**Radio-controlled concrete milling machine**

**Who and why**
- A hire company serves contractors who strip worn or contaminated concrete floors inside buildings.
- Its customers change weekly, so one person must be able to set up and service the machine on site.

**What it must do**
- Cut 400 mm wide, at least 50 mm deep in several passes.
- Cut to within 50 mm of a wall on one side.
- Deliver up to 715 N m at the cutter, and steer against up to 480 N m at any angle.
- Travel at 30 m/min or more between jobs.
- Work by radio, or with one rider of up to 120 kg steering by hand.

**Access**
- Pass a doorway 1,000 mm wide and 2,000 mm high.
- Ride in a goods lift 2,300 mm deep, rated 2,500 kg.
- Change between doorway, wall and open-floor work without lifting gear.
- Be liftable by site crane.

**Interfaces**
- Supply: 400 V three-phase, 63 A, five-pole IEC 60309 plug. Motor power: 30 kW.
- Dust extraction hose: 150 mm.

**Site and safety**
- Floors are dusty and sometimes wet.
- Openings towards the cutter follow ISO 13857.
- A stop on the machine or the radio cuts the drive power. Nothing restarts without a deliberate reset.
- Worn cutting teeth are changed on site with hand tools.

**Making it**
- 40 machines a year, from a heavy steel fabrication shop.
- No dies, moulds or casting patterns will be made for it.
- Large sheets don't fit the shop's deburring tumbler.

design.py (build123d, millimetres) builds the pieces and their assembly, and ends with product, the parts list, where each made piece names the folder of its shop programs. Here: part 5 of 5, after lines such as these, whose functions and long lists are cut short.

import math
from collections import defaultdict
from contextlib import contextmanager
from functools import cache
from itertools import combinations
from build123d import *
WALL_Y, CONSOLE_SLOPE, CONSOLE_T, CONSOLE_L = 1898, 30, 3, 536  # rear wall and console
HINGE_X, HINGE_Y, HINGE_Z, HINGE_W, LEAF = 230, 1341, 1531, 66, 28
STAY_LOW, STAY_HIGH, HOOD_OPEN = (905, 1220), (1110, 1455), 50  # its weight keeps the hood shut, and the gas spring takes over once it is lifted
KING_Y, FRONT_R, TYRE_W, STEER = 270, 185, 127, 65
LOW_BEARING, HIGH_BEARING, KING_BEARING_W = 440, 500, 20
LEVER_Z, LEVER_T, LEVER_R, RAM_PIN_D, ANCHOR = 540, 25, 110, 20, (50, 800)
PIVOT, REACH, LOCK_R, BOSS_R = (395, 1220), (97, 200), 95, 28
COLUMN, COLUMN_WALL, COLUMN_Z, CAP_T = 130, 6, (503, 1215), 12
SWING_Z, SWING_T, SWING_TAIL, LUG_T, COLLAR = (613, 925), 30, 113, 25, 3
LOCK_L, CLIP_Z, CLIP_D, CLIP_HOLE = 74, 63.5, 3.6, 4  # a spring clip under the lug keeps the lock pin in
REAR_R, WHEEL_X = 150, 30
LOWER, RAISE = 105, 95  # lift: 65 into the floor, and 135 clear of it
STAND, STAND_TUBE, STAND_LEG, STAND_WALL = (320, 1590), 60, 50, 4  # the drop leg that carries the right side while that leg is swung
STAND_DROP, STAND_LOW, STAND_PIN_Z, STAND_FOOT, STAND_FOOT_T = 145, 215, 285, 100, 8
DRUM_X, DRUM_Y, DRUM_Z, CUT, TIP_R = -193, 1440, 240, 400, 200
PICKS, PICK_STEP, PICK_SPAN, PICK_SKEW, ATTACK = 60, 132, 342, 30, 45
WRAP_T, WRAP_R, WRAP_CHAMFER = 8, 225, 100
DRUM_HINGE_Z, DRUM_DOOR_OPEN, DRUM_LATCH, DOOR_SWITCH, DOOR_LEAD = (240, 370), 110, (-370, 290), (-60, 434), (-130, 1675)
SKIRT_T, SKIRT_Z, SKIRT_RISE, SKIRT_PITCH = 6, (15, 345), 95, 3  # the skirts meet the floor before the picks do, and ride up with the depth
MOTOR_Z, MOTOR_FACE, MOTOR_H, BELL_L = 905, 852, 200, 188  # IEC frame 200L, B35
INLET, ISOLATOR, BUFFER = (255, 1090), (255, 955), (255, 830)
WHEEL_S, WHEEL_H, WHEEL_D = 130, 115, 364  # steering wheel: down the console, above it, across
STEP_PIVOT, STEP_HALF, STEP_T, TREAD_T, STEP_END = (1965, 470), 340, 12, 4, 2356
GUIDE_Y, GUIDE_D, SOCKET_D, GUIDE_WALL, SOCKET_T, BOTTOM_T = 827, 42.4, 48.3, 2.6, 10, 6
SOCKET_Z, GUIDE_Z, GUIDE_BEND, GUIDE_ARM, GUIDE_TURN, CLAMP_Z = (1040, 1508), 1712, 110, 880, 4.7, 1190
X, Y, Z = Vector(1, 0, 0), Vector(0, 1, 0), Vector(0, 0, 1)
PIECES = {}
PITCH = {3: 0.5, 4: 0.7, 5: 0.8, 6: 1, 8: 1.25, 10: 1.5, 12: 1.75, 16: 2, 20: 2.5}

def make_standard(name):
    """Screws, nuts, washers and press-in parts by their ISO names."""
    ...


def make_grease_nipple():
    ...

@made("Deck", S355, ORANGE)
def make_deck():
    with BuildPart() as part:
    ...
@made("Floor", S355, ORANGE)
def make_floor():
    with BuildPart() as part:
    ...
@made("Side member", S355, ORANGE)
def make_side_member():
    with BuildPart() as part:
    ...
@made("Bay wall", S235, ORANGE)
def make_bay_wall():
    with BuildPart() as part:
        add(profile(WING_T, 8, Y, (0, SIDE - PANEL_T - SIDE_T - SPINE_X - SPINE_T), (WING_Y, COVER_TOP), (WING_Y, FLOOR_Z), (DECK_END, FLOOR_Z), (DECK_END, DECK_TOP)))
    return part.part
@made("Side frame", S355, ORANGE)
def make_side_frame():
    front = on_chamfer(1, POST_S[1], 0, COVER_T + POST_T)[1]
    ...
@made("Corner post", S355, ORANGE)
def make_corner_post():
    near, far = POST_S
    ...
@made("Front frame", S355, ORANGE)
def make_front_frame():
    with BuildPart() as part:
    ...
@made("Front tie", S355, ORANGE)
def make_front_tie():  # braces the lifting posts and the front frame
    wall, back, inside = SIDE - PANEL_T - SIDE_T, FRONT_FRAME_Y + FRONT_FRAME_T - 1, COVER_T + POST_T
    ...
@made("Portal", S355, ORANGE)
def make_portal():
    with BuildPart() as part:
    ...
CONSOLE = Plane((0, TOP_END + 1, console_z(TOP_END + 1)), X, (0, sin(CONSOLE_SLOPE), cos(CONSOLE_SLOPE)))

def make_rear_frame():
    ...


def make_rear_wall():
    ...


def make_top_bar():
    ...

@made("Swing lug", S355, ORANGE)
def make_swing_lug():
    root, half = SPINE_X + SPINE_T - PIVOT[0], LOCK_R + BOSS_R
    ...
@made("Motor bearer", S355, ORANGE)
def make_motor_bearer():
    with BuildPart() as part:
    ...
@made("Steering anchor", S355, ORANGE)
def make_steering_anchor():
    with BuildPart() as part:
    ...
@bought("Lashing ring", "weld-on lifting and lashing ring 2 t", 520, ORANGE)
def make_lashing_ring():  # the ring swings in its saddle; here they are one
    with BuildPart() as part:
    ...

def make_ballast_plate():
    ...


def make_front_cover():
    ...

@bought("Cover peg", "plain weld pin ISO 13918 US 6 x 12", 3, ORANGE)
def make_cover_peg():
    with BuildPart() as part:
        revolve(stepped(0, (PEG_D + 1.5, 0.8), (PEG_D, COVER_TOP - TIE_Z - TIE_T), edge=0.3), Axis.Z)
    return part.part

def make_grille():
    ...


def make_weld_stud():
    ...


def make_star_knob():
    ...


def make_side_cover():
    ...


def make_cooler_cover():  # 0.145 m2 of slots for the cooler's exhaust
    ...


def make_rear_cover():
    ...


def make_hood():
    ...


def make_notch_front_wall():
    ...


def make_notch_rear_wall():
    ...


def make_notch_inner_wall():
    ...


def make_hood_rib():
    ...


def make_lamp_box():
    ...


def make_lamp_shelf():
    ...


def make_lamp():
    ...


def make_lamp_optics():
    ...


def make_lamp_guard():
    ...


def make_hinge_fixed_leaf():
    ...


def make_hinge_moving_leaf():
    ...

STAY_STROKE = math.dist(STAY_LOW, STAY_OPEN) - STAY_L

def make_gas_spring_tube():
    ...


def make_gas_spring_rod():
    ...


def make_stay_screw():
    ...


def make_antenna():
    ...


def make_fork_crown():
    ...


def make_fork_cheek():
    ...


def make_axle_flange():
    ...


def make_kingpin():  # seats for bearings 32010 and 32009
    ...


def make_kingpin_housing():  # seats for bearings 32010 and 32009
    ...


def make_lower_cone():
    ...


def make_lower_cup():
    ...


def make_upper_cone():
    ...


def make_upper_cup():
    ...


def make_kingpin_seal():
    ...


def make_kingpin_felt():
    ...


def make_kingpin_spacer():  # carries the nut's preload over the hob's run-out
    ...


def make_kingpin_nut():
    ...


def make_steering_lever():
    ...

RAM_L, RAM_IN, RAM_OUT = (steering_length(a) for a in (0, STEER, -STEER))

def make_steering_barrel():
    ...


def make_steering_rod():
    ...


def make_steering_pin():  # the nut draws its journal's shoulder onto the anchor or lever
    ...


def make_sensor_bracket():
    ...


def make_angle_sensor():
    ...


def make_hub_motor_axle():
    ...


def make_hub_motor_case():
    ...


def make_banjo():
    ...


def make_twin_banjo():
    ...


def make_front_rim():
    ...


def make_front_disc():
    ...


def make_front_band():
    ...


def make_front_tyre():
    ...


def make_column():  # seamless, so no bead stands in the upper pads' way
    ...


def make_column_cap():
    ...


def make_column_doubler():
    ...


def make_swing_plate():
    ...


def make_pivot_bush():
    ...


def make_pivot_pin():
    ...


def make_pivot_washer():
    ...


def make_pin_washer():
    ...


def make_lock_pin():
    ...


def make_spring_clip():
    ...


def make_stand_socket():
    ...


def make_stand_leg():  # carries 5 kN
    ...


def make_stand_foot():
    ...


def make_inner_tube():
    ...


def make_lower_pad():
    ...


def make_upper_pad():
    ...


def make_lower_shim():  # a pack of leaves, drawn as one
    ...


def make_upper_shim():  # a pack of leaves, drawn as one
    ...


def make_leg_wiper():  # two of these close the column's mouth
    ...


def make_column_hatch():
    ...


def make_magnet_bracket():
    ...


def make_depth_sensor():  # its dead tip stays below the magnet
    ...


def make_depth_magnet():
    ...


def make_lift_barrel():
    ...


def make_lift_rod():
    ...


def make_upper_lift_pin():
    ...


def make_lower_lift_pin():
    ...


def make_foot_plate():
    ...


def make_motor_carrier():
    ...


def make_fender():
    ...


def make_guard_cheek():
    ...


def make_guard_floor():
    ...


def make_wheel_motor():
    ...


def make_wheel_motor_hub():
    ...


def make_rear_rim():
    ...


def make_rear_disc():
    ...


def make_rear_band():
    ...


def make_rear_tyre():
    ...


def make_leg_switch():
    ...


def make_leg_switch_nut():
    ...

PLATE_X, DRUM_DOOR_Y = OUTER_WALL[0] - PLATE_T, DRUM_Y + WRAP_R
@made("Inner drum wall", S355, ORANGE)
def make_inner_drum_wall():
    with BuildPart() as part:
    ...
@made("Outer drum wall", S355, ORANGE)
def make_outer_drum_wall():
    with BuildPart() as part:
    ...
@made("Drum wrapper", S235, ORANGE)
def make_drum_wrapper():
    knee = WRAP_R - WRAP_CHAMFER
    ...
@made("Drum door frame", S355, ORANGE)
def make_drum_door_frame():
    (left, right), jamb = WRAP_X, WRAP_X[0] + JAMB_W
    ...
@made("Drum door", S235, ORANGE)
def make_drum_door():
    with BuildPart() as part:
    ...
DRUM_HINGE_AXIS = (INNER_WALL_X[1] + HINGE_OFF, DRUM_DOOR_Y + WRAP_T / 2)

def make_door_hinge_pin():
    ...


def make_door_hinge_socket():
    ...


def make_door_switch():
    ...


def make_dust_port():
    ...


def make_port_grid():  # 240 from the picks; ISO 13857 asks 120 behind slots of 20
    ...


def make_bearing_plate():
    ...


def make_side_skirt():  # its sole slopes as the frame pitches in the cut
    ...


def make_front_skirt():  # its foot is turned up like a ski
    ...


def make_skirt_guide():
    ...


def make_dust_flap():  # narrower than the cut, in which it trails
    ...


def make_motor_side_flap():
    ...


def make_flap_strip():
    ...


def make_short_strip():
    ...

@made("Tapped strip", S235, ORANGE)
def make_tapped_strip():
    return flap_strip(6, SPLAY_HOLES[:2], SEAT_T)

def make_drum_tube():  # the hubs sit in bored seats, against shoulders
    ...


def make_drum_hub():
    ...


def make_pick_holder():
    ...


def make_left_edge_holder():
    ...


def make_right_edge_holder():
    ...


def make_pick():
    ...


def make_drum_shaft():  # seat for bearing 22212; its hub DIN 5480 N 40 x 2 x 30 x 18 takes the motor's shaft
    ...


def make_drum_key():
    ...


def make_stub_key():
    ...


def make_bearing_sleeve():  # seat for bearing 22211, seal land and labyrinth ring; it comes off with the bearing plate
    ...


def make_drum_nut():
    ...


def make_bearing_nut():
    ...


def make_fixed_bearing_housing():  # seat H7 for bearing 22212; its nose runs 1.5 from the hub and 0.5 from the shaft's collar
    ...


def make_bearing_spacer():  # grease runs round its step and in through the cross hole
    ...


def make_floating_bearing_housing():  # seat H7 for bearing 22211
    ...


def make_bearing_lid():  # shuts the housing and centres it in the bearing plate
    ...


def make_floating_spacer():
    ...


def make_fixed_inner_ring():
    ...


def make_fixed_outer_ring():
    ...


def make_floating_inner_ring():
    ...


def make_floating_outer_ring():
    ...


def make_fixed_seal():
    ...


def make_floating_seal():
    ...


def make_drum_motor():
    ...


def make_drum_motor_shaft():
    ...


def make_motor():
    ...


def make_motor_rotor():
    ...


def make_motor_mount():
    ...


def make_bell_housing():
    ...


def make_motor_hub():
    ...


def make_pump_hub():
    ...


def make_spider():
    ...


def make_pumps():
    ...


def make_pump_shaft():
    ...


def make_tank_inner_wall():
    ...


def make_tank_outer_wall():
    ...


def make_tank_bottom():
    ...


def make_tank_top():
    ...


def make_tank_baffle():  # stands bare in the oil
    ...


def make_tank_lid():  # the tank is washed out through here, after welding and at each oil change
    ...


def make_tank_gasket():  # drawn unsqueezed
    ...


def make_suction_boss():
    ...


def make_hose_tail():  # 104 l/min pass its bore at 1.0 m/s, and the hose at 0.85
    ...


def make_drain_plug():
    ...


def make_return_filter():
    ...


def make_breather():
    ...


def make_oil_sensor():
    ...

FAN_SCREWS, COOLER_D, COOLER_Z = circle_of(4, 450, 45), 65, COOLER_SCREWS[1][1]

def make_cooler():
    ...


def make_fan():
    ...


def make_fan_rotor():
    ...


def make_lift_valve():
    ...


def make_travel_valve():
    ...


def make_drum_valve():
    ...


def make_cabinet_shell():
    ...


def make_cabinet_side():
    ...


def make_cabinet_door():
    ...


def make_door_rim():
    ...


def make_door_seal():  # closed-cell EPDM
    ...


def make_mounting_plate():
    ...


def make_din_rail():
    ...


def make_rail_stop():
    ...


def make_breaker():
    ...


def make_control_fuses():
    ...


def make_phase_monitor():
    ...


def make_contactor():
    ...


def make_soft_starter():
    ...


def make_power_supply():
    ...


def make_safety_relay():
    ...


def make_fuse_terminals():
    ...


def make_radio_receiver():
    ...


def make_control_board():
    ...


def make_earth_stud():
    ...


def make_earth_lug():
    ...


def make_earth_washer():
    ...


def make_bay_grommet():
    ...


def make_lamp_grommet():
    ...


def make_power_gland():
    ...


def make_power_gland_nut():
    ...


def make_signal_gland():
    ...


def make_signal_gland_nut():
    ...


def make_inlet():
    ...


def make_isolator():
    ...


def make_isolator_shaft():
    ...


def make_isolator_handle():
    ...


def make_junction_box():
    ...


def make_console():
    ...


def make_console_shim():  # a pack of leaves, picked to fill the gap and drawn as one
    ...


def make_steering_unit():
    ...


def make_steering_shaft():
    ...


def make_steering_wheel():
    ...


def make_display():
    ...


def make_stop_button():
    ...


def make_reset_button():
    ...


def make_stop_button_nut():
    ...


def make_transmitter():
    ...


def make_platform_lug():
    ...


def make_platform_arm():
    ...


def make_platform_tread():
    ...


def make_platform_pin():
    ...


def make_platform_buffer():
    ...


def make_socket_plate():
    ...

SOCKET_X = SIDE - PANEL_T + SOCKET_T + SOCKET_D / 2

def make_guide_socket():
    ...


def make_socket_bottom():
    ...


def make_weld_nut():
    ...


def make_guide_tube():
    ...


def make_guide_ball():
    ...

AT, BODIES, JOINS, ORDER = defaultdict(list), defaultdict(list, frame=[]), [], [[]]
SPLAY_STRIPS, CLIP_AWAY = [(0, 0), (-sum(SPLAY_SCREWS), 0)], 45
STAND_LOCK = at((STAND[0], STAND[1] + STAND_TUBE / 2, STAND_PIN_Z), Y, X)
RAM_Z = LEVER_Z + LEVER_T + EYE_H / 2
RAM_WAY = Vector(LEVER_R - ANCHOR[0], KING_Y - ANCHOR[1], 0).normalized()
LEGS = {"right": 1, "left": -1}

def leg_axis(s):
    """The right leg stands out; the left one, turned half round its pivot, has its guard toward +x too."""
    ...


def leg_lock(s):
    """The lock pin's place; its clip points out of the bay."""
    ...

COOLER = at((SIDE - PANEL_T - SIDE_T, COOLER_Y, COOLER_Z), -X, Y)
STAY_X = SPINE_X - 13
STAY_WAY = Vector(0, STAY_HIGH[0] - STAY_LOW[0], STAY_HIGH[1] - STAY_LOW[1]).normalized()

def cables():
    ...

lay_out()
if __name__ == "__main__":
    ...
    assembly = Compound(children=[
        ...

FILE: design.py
        *[place * make_dust_port() for place in AT["Dust port"]],  # Dust port
        *[place * make_port_grid() for place in AT["Port grid"]],  # Port grid
        *[place * make_door_hinge_pin() for place in AT["Door hinge pin"]],  # Door hinge pin
        *[place * make_door_hinge_socket() for place in AT["Door hinge socket"]],  # Door hinge socket
        *[place * make_stand_socket() for place in AT["Stand socket"]],  # Stand socket
        *[place * make_platform_lug() for place in AT["Platform lug"]],  # Platform lug
        *[place * make_rear_wall() for place in AT["Rear wall"]],  # Rear wall
        *[place * make_cabinet_shell() for place in AT["Cabinet shell"]],  # Cabinet shell
        *[place * make_earth_stud() for place in AT["Earth stud"]],  # Earth stud
        *[place * make_cabinet_side() for place in AT["Cabinet side"]],  # Cabinet side
        *[place * make_rear_frame() for place in AT["Rear frame"]],  # Rear frame
        *[place * make_top_bar() for place in AT["Top bar"]],  # Top bar
        *[place * make_ballast_plate() for place in AT["Ballast plate"]],  # Ballast plate
        *[place * make_kingpin_housing() for place in AT["Kingpin housing"]],  # Kingpin housing
        *[place * make_grease_nipple() for place in AT["Grease nipple"]],  # Grease nipple
        *[place * make_lower_cone() for place in AT["Lower cone"]],  # Lower cone
        *[place * make_lower_cup() for place in AT["Lower cup"]],  # Lower cup
        *[place * make_kingpin_seal() for place in AT["Kingpin seal"]],  # Kingpin seal
        *[place * make_fork_crown() for place in AT["Fork crown"]],  # Fork crown
        *[place * make_fork_cheek() for place in AT["Fork cheek"]],  # Fork cheek
        *[place * make_kingpin() for place in AT["Kingpin"]],  # Kingpin
        *[place * make_hub_motor_axle() for place in AT["Hub motor axle"]],  # Hub motor axle
        *[place * make_hub_motor_case() for place in AT["Hub motor case"]],  # Hub motor case
        *[place * make_front_rim() for place in AT["Front rim"]],  # Front rim
        *[place * make_front_disc() for place in AT["Front disc"]],  # Front disc
        *[place * make_front_band() for place in AT["Front band"]],  # Front band
        *[place * make_front_tyre() for place in AT["Front tyre"]],  # Front tyre
        *[place * make_axle_flange() for place in AT["Axle flange"]],  # Axle flange
        *[place * make_twin_banjo() for place in AT["Twin banjo"]],  # Twin banjo
        *[place * make_banjo() for place in AT["Banjo"]],  # Banjo
        *[place * make_upper_cone() for place in AT["Upper cone"]],  # Upper cone
        *[place * make_upper_cup() for place in AT["Upper cup"]],  # Upper cup
        *[place * make_kingpin_felt() for place in AT["Kingpin felt"]],  # Kingpin felt
        *[place * make_kingpin_spacer() for place in AT["Kingpin spacer"]],  # Kingpin spacer
        *[place * make_steering_lever() for place in AT["Steering lever"]],  # Steering lever
        *[place * make_kingpin_nut() for place in AT["Kingpin nut"]],  # Kingpin nut
        *[place * make_steering_barrel() for place in AT["Steering barrel"]],  # Steering barrel
        *[place * make_steering_rod() for place in AT["Steering rod"]],  # Steering rod
        *[place * make_steering_pin() for place in AT["Steering pin"]],  # Steering pin
        *[place * make_pin_washer() for place in AT["Pin washer"]],  # Pin washer
        *[place * make_sensor_bracket() for place in AT["Sensor bracket"]],  # Sensor bracket
        *[place * make_angle_sensor() for place in AT["Angle sensor"]],  # Angle sensor
        *[place * make_fixed_bearing_housing() for place in AT["Fixed bearing housing"]],  # Fixed bearing housing
        *[place * make_fixed_seal() for place in AT["Fixed seal"]],  # Fixed seal
        *[place * make_drum_shaft() for place in AT["Drum shaft"]],  # Drum shaft
        *[place * make_fixed_inner_ring() for place in AT["Fixed inner ring"]],  # Fixed inner ring
        *[place * make_fixed_outer_ring() for place in AT["Fixed outer ring"]],  # Fixed outer ring
        *[place * make_bearing_nut() for place in AT["Bearing nut"]],  # Bearing nut
        *[place * make_bearing_spacer() for place in AT["Bearing spacer"]],  # Bearing spacer
        *[place * make_drum_key() for place in AT["Drum key"]],  # Drum key
        *[place * make_stub_key() for place in AT["Stub key"]],  # Stub key
        *[place * make_drum_motor() for place in AT["Drum motor"]],  # Drum motor
        *[place * make_drum_motor_shaft() for place in AT["Drum motor shaft"]],  # Drum motor shaft
        *[place * make_drum_tube() for place in AT["Drum tube"]],  # Drum tube
        *[place * make_drum_hub() for place in AT["Drum hub"]],  # Drum hub
        *[place * make_left_edge_holder() for place in AT["Left edge holder"]],  # Left edge holder
        *[place * make_pick_holder() for place in AT["Pick holder"]],  # Pick holder
        *[place * make_right_edge_holder() for place in AT["Right edge holder"]],  # Right edge holder
        *[place * make_pick() for place in AT["Pick"]],  # Pick
        *[place * make_drum_nut() for place in AT["Drum nut"]],  # Drum nut
        *[place * make_floating_bearing_housing() for place in AT["Floating bearing housing"]],  # Floating bearing housing
        *[place * make_floating_seal() for place in AT["Floating seal"]],  # Floating seal
        *[place * make_bearing_sleeve() for place in AT["Bearing sleeve"]],  # Bearing sleeve
        *[place * make_floating_inner_ring() for place in AT["Floating inner ring"]],  # Floating inner ring
        *[place * make_floating_outer_ring() for place in AT["Floating outer ring"]],  # Floating outer ring
        *[place * make_floating_spacer() for place in AT["Floating spacer"]],  # Floating spacer
        *[place * make_bearing_lid() for place in AT["Bearing lid"]],  # Bearing lid
        *[place * make_bearing_plate() for place in AT["Bearing plate"]],  # Bearing plate
        *[place * make_side_skirt() for place in AT["Side skirt"]],  # Side skirt
        *[place * make_skirt_guide() for place in AT["Skirt guide"]],  # Skirt guide
        *[place * make_front_skirt() for place in AT["Front skirt"]],  # Front skirt
        *[place * make_motor_side_flap() for place in AT["Motor side flap"]],  # Motor side flap
        *[place * make_short_strip() for place in AT["Short strip"]],  # Short strip
        *[place * make_dust_flap() for place in AT["Dust flap"]],  # Dust flap
        *[place * make_flap_strip() for place in AT["Flap strip"]],  # Flap strip
        *[place * make_door_switch() for place in AT["Door switch"]],  # Door switch
        *[place * make_leg_switch_nut() for place in AT["Leg switch nut"]],  # Leg switch nut
        *[place * make_bay_grommet() for place in AT["Bay grommet"]],  # Bay grommet
        *[place * make_stand_foot() for place in AT["Stand foot"]],  # Stand foot
        *[place * make_stand_leg() for place in AT["Stand leg"]],  # Stand leg
        *[place * make_lock_pin() for place in AT["Lock pin"]],  # Lock pin
        *[place * make_spring_clip() for place in AT["Spring clip"]],  # Spring clip
        *[place * make_motor_mount() for place in AT["Motor mount"]],  # Motor mount
        *[place * make_motor() for place in AT["Motor"]],  # Motor
        *[place * make_motor_rotor() for place in AT["Motor rotor"]],  # Motor rotor
        *[place * make_motor_hub() for place in AT["Motor hub"]],  # Motor hub
        *[place * make_spider() for place in AT["Spider"]],  # Spider
        *[place * make_bell_housing() for place in AT["Bell housing"]],  # Bell housing
        *[place * make_pumps() for place in AT["Pumps"]],  # Pumps
        *[place * make_pump_shaft() for place in AT["Pump shaft"]],  # Pump shaft
        *[place * make_pump_hub() for place in AT["Pump hub"]],  # Pump hub
        *[place * make_tank_bottom() for place in AT["Tank bottom"]],  # Tank bottom
        *[place * make_tank_inner_wall() for place in AT["Tank inner wall"]],  # Tank inner wall
        *[place * make_tank_outer_wall() for place in AT["Tank outer wall"]],  # Tank outer wall
        *[place * make_tank_baffle() for place in AT["Tank baffle"]],  # Tank baffle
        *[place * make_suction_boss() for place in AT["Suction boss"]],  # Suction boss
        *[place * make_tank_top() for place in AT["Tank top"]],  # Tank top
        *[place * make_return_filter() for place in AT["Return filter"]],  # Return filter
        *[place * make_breather() for place in AT["Breather"]],  # Breather
        *[place * make_oil_sensor() for place in AT["Oil sensor"]],  # Oil sensor
        *[place * make_tank_gasket() for place in AT["Tank gasket"]],  # Tank gasket
        *[place * make_tank_lid() for place in AT["Tank lid"]],  # Tank lid
        *[place * make_drain_plug() for place in AT["Drain plug"]],  # Drain plug
        *[place * make_hose_tail() for place in AT["Hose tail"]],  # Hose tail
        *[place * make_cooler() for place in AT["Cooler"]],  # Cooler
        *[place * make_fan() for place in AT["Fan"]],  # Fan
        *[place * make_fan_rotor() for place in AT["Fan rotor"]],  # Fan rotor
        *[place * make_leg_switch() for place in AT["Leg switch"]],  # Leg switch
        *[place * make_lift_valve() for place in AT["Lift valve"]],  # Lift valve
        *[place * make_drum_valve() for place in AT["Drum valve"]],  # Drum valve
        *[place * make_travel_valve() for place in AT["Travel valve"]],  # Travel valve
        *[place * make_power_gland() for place in AT["Power gland"]],  # Power gland
        *[place * make_power_gland_nut() for place in AT["Power gland nut"]],  # Power gland nut
        *[place * make_signal_gland() for place in AT["Signal gland"]],  # Signal gland
        *[place * make_signal_gland_nut() for place in AT["Signal gland nut"]],  # Signal gland nut
        *[place * make_earth_lug() for place in AT["Earth lug"]],  # Earth lug
        *[place * make_earth_washer() for place in AT["Earth washer"]],  # Earth washer
        *[place * make_isolator() for place in AT["Isolator"]],  # Isolator
        *[place * make_isolator_shaft() for place in AT["Isolator shaft"]],  # Isolator shaft
        *[place * make_isolator_handle() for place in AT["Isolator handle"]],  # Isolator handle
        *[place * make_inlet() for place in AT["Inlet"]],  # Inlet
        *[place * make_mounting_plate() for place in AT["Mounting plate"]],  # Mounting plate
        *[place * make_control_board() for place in AT["Control board"]],  # Control board
        *[place * make_din_rail() for place in AT["DIN rail"]],  # DIN rail
        *[place * make_rail_stop() for place in AT["Rail stop"]],  # Rail stop
        *[place * make_breaker() for place in AT["Breaker"]],  # Breaker
        *[place * make_control_fuses() for place in AT["Control fuses"]],  # Control fuses
        *[place * make_phase_monitor() for place in AT["Phase monitor"]],  # Phase monitor
        *[place * make_contactor() for place in AT["Contactor"]],  # Contactor
        *[place * make_soft_starter() for place in AT["Soft starter"]],  # Soft starter
        *[place * make_power_supply() for place in AT["Power supply"]],  # Power supply
        *[place * make_safety_relay() for place in AT["Safety relay"]],  # Safety relay
        *[place * make_fuse_terminals() for place in AT["Fuse terminals"]],  # Fuse terminals
        *[place * make_radio_receiver() for place in AT["Radio receiver"]],  # Radio receiver
        *[place * make_cabinet_door() for place in AT["Cabinet door"]],  # Cabinet door
        *[place * make_door_rim() for place in AT["Door rim"]],  # Door rim
        *[place * make_door_seal() for place in AT["Door seal"]],  # Door seal
        *[place * make_junction_box() for place in AT["Junction box"]],  # Junction box
        *[place * make_antenna() for place in AT["Antenna"]],  # Antenna
        *[place * make_console() for place in AT["Console"]],  # Console
        *[place * make_console_shim() for place in AT["Console shim"]],  # Console shim

        *[place * make_steering_unit() for place in AT["Steering unit"]],  # Steering unit
        *[place * make_steering_shaft() for place in AT["Steering shaft"]],  # Steering shaft
        *[place * make_steering_wheel() for place in AT["Steering wheel"]],  # Steering wheel
        *[place * make_display() for place in AT["Display"]],  # Display
        *[place * make_stop_button() for place in AT["Stop button"]],  # Stop button
        *[place * make_reset_button() for place in AT["Reset button"]],  # Reset button
        *[place * make_stop_button_nut() for place in AT["Stop button nut"]],  # Stop button nut
        *[place * make_transmitter() for place in AT["Transmitter"]],  # Transmitter
        *[place * make_platform_buffer() for place in AT["Platform buffer"]],  # Platform buffer
        *[place * make_platform_tread() for place in AT["Platform tread"]],  # Platform tread
        *[place * make_platform_arm() for place in AT["Platform arm"]],  # Platform arm
        *[place * make_platform_pin() for place in AT["Platform pin"]],  # Platform pin
        *[place * make_cooler_cover() for place in AT["Cooler cover"]],  # Cooler cover
        *[place * make_rear_cover() for place in AT["Rear cover"]],  # Rear cover
        *[place * make_side_cover() for place in AT["Side cover"]],  # Side cover
        *[place * make_pivot_bush() for place in AT["Pivot bush"]],  # Pivot bush
        *[place * make_column() for place in AT["Column"]],  # Column
        *[place * make_column_doubler() for place in AT["Column doubler"]],  # Column doubler
        *[place * make_swing_plate() for place in AT["Swing plate"]],  # Swing plate
        *[place * make_column_cap() for place in AT["Column cap"]],  # Column cap
        *[place * make_foot_plate() for place in AT["Foot plate"]],  # Foot plate
        *[place * make_inner_tube() for place in AT["Inner tube"]],  # Inner tube
        *[place * make_motor_carrier() for place in AT["Motor carrier"]],  # Motor carrier
        *[place * make_fender() for place in AT["Fender"]],  # Fender
        *[place * make_guard_cheek() for place in AT["Guard cheek"]],  # Guard cheek
        *[place * make_guard_floor() for place in AT["Guard floor"]],  # Guard floor
        *[place * make_magnet_bracket() for place in AT["Magnet bracket"]],  # Magnet bracket
        *[place * make_depth_magnet() for place in AT["Depth magnet"]],  # Depth magnet
        *[place * make_upper_shim() for place in AT["Upper shim"]],  # Upper shim
        *[place * make_upper_pad() for place in AT["Upper pad"]],  # Upper pad
        *[place * make_lift_barrel() for place in AT["Lift barrel"]],  # Lift barrel
        *[place * make_lift_rod() for place in AT["Lift rod"]],  # Lift rod
        *[place * make_lower_shim() for place in AT["Lower shim"]],  # Lower shim
        *[place * make_lower_pad() for place in AT["Lower pad"]],  # Lower pad
        *[place * make_leg_wiper() for place in AT["Leg wiper"]],  # Leg wiper
        *[place * make_upper_lift_pin() for place in AT["Upper lift pin"]],  # Upper lift pin
        *[place * make_lower_lift_pin() for place in AT["Lower lift pin"]],  # Lower lift pin
        *[place * make_depth_sensor() for place in AT["Depth sensor"]],  # Depth sensor
        *[place * make_column_hatch() for place in AT["Column hatch"]],  # Column hatch
        *[place * make_wheel_motor() for place in AT["Wheel motor"]],  # Wheel motor
        *[place * make_wheel_motor_hub() for place in AT["Wheel motor hub"]],  # Wheel motor hub
        *[place * make_rear_rim() for place in AT["Rear rim"]],  # Rear rim
        *[place * make_rear_disc() for place in AT["Rear disc"]],  # Rear disc
        *[place * make_rear_band() for place in AT["Rear band"]],  # Rear band
        *[place * make_rear_tyre() for place in AT["Rear tyre"]],  # Rear tyre
        *[place * make_pivot_pin() for place in AT["Pivot pin"]],  # Pivot pin
        *[place * make_pivot_washer() for place in AT["Pivot washer"]],  # Pivot washer
        *[place * make_front_cover() for place in AT["Front cover"]],  # Front cover
        *[place * make_weld_stud() for place in AT["Weld stud"]],  # Weld stud
        *[place * make_grille() for place in AT["Grille"]],  # Grille
        *[place * make_star_knob() for place in AT["Star knob"]],  # Star knob
        *[place * make_gas_spring_tube() for place in AT["Gas spring tube"]],  # Gas spring tube
        *[place * make_gas_spring_rod() for place in AT["Gas spring rod"]],  # Gas spring rod
        *[place * make_stay_screw() for place in AT["Stay screw"]],  # Stay screw
        *[place * make_hood() for place in AT["Hood"]],  # Hood
        *[place * make_notch_front_wall() for place in AT["Notch front wall"]],  # Notch front wall
        *[place * make_notch_rear_wall() for place in AT["Notch rear wall"]],  # Notch rear wall
        *[place * make_notch_inner_wall() for place in AT["Notch inner wall"]],  # Notch inner wall
        *[place * make_hood_rib() for place in AT["Hood rib"]],  # Hood rib
        *[place * make_lamp_box() for place in AT["Lamp box"]],  # Lamp box
        *[place * make_lamp_shelf() for place in AT["Lamp shelf"]],  # Lamp shelf
        *[place * make_lamp_grommet() for place in AT["Lamp grommet"]],  # Lamp grommet
        *[place * make_lamp() for place in AT["Lamp"]],  # Lamp
        *[place * make_lamp_optics() for place in AT["Lamp optics"]],  # Lamp optics
        *[place * make_lamp_guard() for place in AT["Lamp guard"]],  # Lamp guard
        *[place * make_hinge_fixed_leaf() for place in AT["Hinge fixed leaf"]],  # Hinge fixed leaf
        *[place * make_hinge_moving_leaf() for place in AT["Hinge moving leaf"]],  # Hinge moving leaf
        *[place * make_guide_socket() for place in AT["Guide socket"]],  # Guide socket
        *[place * make_socket_bottom() for place in AT["Socket bottom"]],  # Socket bottom
        *[place * make_weld_nut() for place in AT["Weld nut"]],  # Weld nut
        *[place * make_socket_plate() for place in AT["Socket plate"]],  # Socket plate
        *[place * make_guide_tube() for place in AT["Guide tube"]],  # Guide tube
        *[place * make_guide_ball() for place in AT["Guide ball"]],  # Guide ball
        *[place * make_standard("ISO4017 M20x220") for place in AT["ISO4017 M20x220"]],  # ISO4017 M20x220
        *[place * make_standard("ISO7089 M20") for place in AT["ISO7089 M20"]],  # ISO7089 M20
        *[place * make_standard("ISO7040 M20") for place in AT["ISO7040 M20"]],  # ISO7040 M20
        *[place * make_standard("ISO4762 M12x30") for place in AT["ISO4762 M12x30"]],  # ISO4762 M12x30
        *[place * make_standard("ISO4762 M10x30") for place in AT["ISO4762 M10x30"]],  # ISO4762 M10x30
        *[place * make_standard("MAGNET 8x6") for place in AT["MAGNET 8x6"]],  # MAGNET 8x6
        *[place * make_standard("ISO4762 M10x25") for place in AT["ISO4762 M10x25"]],  # ISO4762 M10x25
        *[place * make_standard("ISO7040 M12") for place in AT["ISO7040 M12"]],  # ISO7040 M12
        *[place * make_standard("ISO7380 M4x12") for place in AT["ISO7380 M4x12"]],  # ISO7380 M4x12
        *[place * make_standard("ISO7380 M6x12") for place in AT["ISO7380 M6x12"]],  # ISO7380 M6x12
        *[place * make_standard("ISO10642 M8x35") for place in AT["ISO10642 M8x35"]],  # ISO10642 M8x35
        *[place * make_standard("ISO4762 M12x55") for place in AT["ISO4762 M12x55"]],  # ISO4762 M12x55
        *[place * make_standard("ISO2338 10x24") for place in AT["ISO2338 10x24"]],  # ISO2338 10x24
        *[place * make_standard("ISO10642 M10x25") for place in AT["ISO10642 M10x25"]],  # ISO10642 M10x25
        *[place * make_standard("ISO10642 M8x20") for place in AT["ISO10642 M8x20"]],  # ISO10642 M8x20
        *[place * make_standard("ISO10642 M12x25") for place in AT["ISO10642 M12x25"]],  # ISO10642 M12x25
        *[place * make_standard("ISO7380 M6x20") for place in AT["ISO7380 M6x20"]],  # ISO7380 M6x20
        *[place * make_standard("ISO4762 M10x20") for place in AT["ISO4762 M10x20"]],  # ISO4762 M10x20
        *[place * make_standard("ISO4017 M16x40") for place in AT["ISO4017 M16x40"]],  # ISO4017 M16x40
        *[place * make_standard("ISO4762 M16x40") for place in AT["ISO4762 M16x40"]],  # ISO4762 M16x40
        *[place * make_standard("ISO7040 M16") for place in AT["ISO7040 M16"]],  # ISO7040 M16
        *[place * make_standard("ISO4762 M8x20") for place in AT["ISO4762 M8x20"]],  # ISO4762 M8x20
        *[place * make_standard("ISO7380 M6x16") for place in AT["ISO7380 M6x16"]],  # ISO7380 M6x16
        *[place * make_standard("ISO4762 M6x16") for place in AT["ISO4762 M6x16"]],  # ISO4762 M6x16
        *[place * make_standard("ISO4762 M10x120") for place in AT["ISO4762 M10x120"]],  # ISO4762 M10x120
        *[place * make_standard("STANDOFF M6x14") for place in AT["STANDOFF M6x14"]],  # STANDOFF M6x14
        *[place * make_standard("ISO7040 M6") for place in AT["ISO7040 M6"]],  # ISO7040 M6
        *[place * make_standard("ISO7380 M5x16") for place in AT["ISO7380 M5x16"]],  # ISO7380 M5x16
        *[place * make_standard("ISO7380 M4x10") for place in AT["ISO7380 M4x10"]],  # ISO7380 M4x10
        *[place * make_standard("STANDOFF M3x12") for place in AT["STANDOFF M3x12"]],  # STANDOFF M3x12
        *[place * make_standard("ISO7380 M3x6") for place in AT["ISO7380 M3x6"]],  # ISO7380 M3x6
        *[place * make_standard("ISO7380 M6x10") for place in AT["ISO7380 M6x10"]],  # ISO7380 M6x10
        *[place * make_standard("ISO7380 M8x16") for place in AT["ISO7380 M8x16"]],  # ISO7380 M8x16
        *[place * make_standard("ISO7089 M12") for place in AT["ISO7089 M12"]],  # ISO7089 M12
        *[place * make_standard("ISO4032 M12") for place in AT["ISO4032 M12"]],  # ISO4032 M12
        *[place * make_standard("MAGNET 30x4") for place in AT["MAGNET 30x4"]],  # MAGNET 30x4
        *[place * make_standard("ISO7380 M6x8") for place in AT["ISO7380 M6x8"]],  # ISO7380 M6x8
        *[place * make_standard("ISO10642 M6x16") for place in AT["ISO10642 M6x16"]],  # ISO10642 M6x16
        *[place * make_standard("ISO7380 M8x14") for place in AT["ISO7380 M8x14"]],  # ISO7380 M8x14
        *[place * make_standard("ISO4762 M6x10") for place in AT["ISO4762 M6x10"]],  # ISO4762 M6x10
        *[place * make_standard("ISO4762 M12x25") for place in AT["ISO4762 M12x25"]],  # ISO4762 M12x25
        *[place * make_standard("ISO7089 M6") for place in AT["ISO7089 M6"]],  # ISO7089 M6
        *[place * make_standard("FOOT 12x5") for place in AT["FOOT 12x5"]],  # FOOT 12x5
        *[place * make_standard("ISO4017 M6x12") for place in AT["ISO4017 M6x12"]],  # ISO4017 M6x12
        *[place * make_standard("ISO7380 M8x20") for place in AT["ISO7380 M8x20"]],  # ISO7380 M8x20
    ])

    def hinge(name, on, point, axis, moves=None, **more):
        return {"name": name, "type": "hinge", "on": on, "moves": moves or name, "at": list(point), "axis": list(axis), **more}

    def slide(name, on, point, axis, travel, moves=None, **more):
        return {**hinge(name, on, point, axis, moves, range=travel, **more), "type": "slide"}

    def unlocked(name):
        return {f"{name} clip": CLIP_AWAY, f"{name} lock": LOCK_L + 4}

    def lock_joints(name, on, place, copy):
        pin = Plane(place)
        return [slide(f"{name} lock", on, pin.origin, pin.z_dir, [0, LOCK_L + 4], comes_out=True, after={f"{name} clip": CLIP_AWAY}, holds_by=[f"Spring clip-{copy}", f"Lock pin-{copy}"]),
                slide(f"{name} clip", "frame", pin.from_local_coords((0, 0, -CLIP_Z)), pin.x_dir, [0, CLIP_AWAY], comes_out=True)]

    taken_away = 140  # the drum door's screw, in pitches

    def screw(name, on, point, axis, pitch, turns, **more):
        return {**hinge(name, on, point, axis, range=[0, 360 * turns], pitch=pitch, comes_out=True, **more), "type": "screw"}

    def leg_joints(side, s):
        """Its wheel is drawn up for that:
        the left side then rests on the drum, the right side on the drop leg, with the centre of mass 150 inside it."""
        column, leg = leg_axis(s), f"{side} leg"
        support = {"stand": STAND_DROP} if s > 0 else {"side skirt": 30, "front skirt": 30}
        return [hinge(f"{side} swing", "frame", (s * PIVOT[0], PIVOT[1], SWING_Z[0]), -Z, leg, range=[0, 180], after={**support, f"{side} lift": 60, **unlocked(side)}),
                *lock_joints(side, leg, leg_lock(s), 2 if s > 0 else 3),
                slide(f"{side} lift", leg, column + Z * COLUMN_Z[0], Z, [-RAISE, LOWER], f"{side} foot"),
                hinge(f"{side} wheel", f"{side} foot", column + Vector(WHEEL_X, 0, REAR_R), X)]

    product = {
        "name": "Radio-controlled concrete milling machine, 400 mm, 30 kW",
        "yearly": 40,

        "pieces": PIECES,
        "bodies": {**BODIES, "frame": []},
        "joins": JOINS,
        "joints": [
            hinge("steering", "frame", (0, KING_Y, LOW_BEARING), Z, "fork", range=[-STEER, STEER]),
            hinge("front wheel", "fork", (0, KING_Y, FRONT_R), X),
            hinge("steering barrel", "frame", (*ANCHOR, RAM_Z), Z),
            slide("steering rod", "steering barrel", (*ANCHOR, RAM_Z), RAM_WAY, [RAM_IN - RAM_L, RAM_OUT - RAM_L]),
            *leg_joints("right", 1), *leg_joints("left", -1),
            hinge("drum", "frame", (DRUM_X, DRUM_Y, DRUM_Z), -X),  # cuts upward as the machine runs forward
            slide("stand", "frame", (*STAND, STAND_LOW), -Z, [0, STAND_DROP], after=unlocked("stand"), comes_out=True, holds_by=["Lock pin-1", "Stand leg-1"]),
            *lock_joints("stand", "frame", STAND_LOCK, 1),
            slide("side skirt", "frame", (PLATE_X, DRUM_Y, DRUM_Z), Z, [0, SKIRT_RISE], holds_by="load"),
            slide("front skirt", "frame", (DRUM_X, DRUM_Y - WRAP_R, DRUM_Z), Z, [0, SKIRT_RISE], holds_by="load"),
            hinge("drum door", "frame", (*DRUM_HINGE_AXIS, DRUM_HINGE_Z[0]), -Z, range=[0, DRUM_DOOR_OPEN], after={"door screw": 360 * taken_away}, lifts_off=True, holds_by="hand"),
            screw("door screw", "frame", (DRUM_LATCH[0], DRUM_DOOR_Y, DRUM_LATCH[1]), Y, PITCH[10], taken_away),
            hinge("motor", "frame", (0, MOTOR_FACE, MOTOR_Z), Y),
            hinge("fan", "frame", (COOLER * Pos(0, 0, COOLER_D + 30)).position, X),
            hinge("steering wheel", "frame", CONSOLE.from_local_coords((0, WHEEL_S, 0)), CONSOLE.z_dir, holds_by="hand"),  # oil couples it to the steering, about three turns from lock to lock
            hinge("guide", "frame", (SOCKET_X, GUIDE_Y, SOCKET_Z[1]), -Z, after={"guide knob": 360 * 5}, holds_by=["Star knob-7", "Guide tube-1"]),
            screw("guide knob", "frame", (SOCKET_X, GUIDE_Y - SOCKET_D / 2, CLAMP_Z), -Y, PITCH[8], 14),
            hinge("hood", "frame", (0, HINGE_Y, HINGE_Z), -X, range=[0, HOOD_OPEN], after={"guide": 60}, holds_by=["Gas spring tube-1", "Gas spring rod-1"]),
            hinge("stay rod", "frame", (STAY_X, *STAY_LOW), X),
            slide("stay tube", "stay rod", (STAY_X, *STAY_LOW), STAY_WAY, [0, STAY_STROKE]),
            hinge("platform", "frame", (0, *STEP_PIVOT), X, range=[0, 90], holds_by="hand"),  # folded up, it leans past centre and the magnet holds it
            hinge("isolator", "frame", (ISOLATOR[0], WALL_Y, ISOLATOR[1]), Y, range=[0, 90], holds_by=["Isolator-1", "Isolator shaft-1"]),
        ],
        "loops": [{"between": ["steering rod", "fork"], "at": [LEVER_R, KING_Y, RAM_Z], "axis": [0, 0, 1]},
                  {"between": ["stay tube", "hood"], "at": [STAY_X, *STAY_HIGH], "axis": [1, 0, 0]}],
        "stops": [{"joint": "platform", "at": 0, "between": ["Platform arm-1", "Floor-1"]},
                  {"joint": "platform", "at": 90, "between": ["Platform tread-1", "Platform buffer-1"]},
                  {"joint": "right swing", "at": 0, "between": ["Swing plate-1", "Portal-1"]},
                  {"joint": "right swing", "at": 180, "between": ["Swing plate-1", "Side member-1"]},
                  {"joint": "left swing", "at": 0, "between": ["Swing plate-3", "Side member-2"]},
                  {"joint": "left swing", "at": 180, "between": ["Swing plate-3", "Portal-1"]}],
        "bends": [[f"Spring clip-{k}", f"Lock pin-{k}"] for k in (1, 2, 3)],
        # Oil at 160 bar (the drum 250): 60 l/min for the drum, 32 for travel at 35 m/min, 12 for lift and steering. The steering's torque is that at full lock.
        # The piston pump gives only the flow that is asked for. Its limiter cuts flow, not pressure, at 170 N m, and the gear pump takes 23 at most: 193 of the
        # motor's 195. At the drum's rated torque that leaves 58 l/min, for 275 rpm and a feed of 4 m/min.
        # The wheels have spring-applied brakes; the "brake" of steering and lifts is a shut valve
        "drives": [
            {"joint": "steering", "by": ["Steering barrel-1", "Steering rod-1"], "rated": 600, "peak": 640, "speed": 30, "brake": True},
            {"joint": "front wheel", "by": ["Hub motor axle-1", "Hub motor case-1"], "rated": 540, "peak": 600, "speed": 180, "brake": True},
            *({"joint": f"{side} wheel", "by": [f"Wheel motor-{k}", f"Wheel motor hub-{k}"], "rated": 650, "peak": 750, "speed": 222, "brake": True} for k, side in enumerate(LEGS, 1)),
            *({"joint": f"{side} lift", "by": [f"Lift barrel-{k}", f"Lift rod-{k}"], "rated": 28000, "peak": 31000, "speed": 15, "brake": True} for k, side in enumerate(LEGS, 1)),
            {"joint": "drum", "by": ["Drum motor-1", "Drum motor shaft-1"], "rated": 650, "peak": 715, "speed": 1800},
            {"joint": "motor", "by": ["Motor-1", "Motor rotor-1"], "rated": 195, "peak": 480, "speed": 8820},
            {"joint": "fan", "by": ["Fan-1", "Fan rotor-1"], "rated": 0.5, "peak": 1, "speed": 15000},
        ],
        "rolls": {"along": [0, -1, 0], "wheels": [["front wheel", "Front tyre-1"], ["right wheel", "Rear tyre-1"], ["left wheel", "Rear tyre-2"]]},
        "digs": [f"Pick-{k + 1}" for k in range(PICKS)],
        "carries": [{"on": ["Platform tread-1"], "newtons": 1200}],
        "cables": list(cables()),
        "order": ORDER[0],
        "show": [
            {"move": {"left lift": 60, "side skirt": 30, "front skirt": 30, "left clip": CLIP_AWAY}, "seconds": 0.4},
            {"move": {"left lock": LOCK_L + 4}, "seconds": 0.2},
            {"move": {"left swing": 180}, "seconds": 1.2},
            {"move": {"left lock": 0}, "seconds": 0.2},
            {"move": {"left lift": 0, "side skirt": 0, "front skirt": 0, "left clip": 0}, "seconds": 0.4},
            {"move": {"drum": 360, "motor": 1764, "fan": 1800, "left lift": 50, "right lift": 50, "side skirt": 30, "front skirt": 30}, "seconds": 1},
            {"move": {"roll": 500, "drum": 1440, "motor": 7056, "fan": 7200}, "seconds": 2, "steady": True},
            {"move": {"drum": 1800, "motor": 8820, "fan": 9000, "left lift": 0, "right lift": 0, "side skirt": 0, "front skirt": 0}, "seconds": 0.8},
            {"move": {"steering": 45, "steering wheel": 315}, "seconds": 0.8},
        ],
        "spec": {"size": [None, 2378, None], "grams": 2112000, "volts": 400, "watts": 30000,
                 "loads": [{"joint": "drum", "newton_metres": 715}, {"joint": "steering", "newton_metres": 480}]},
    }
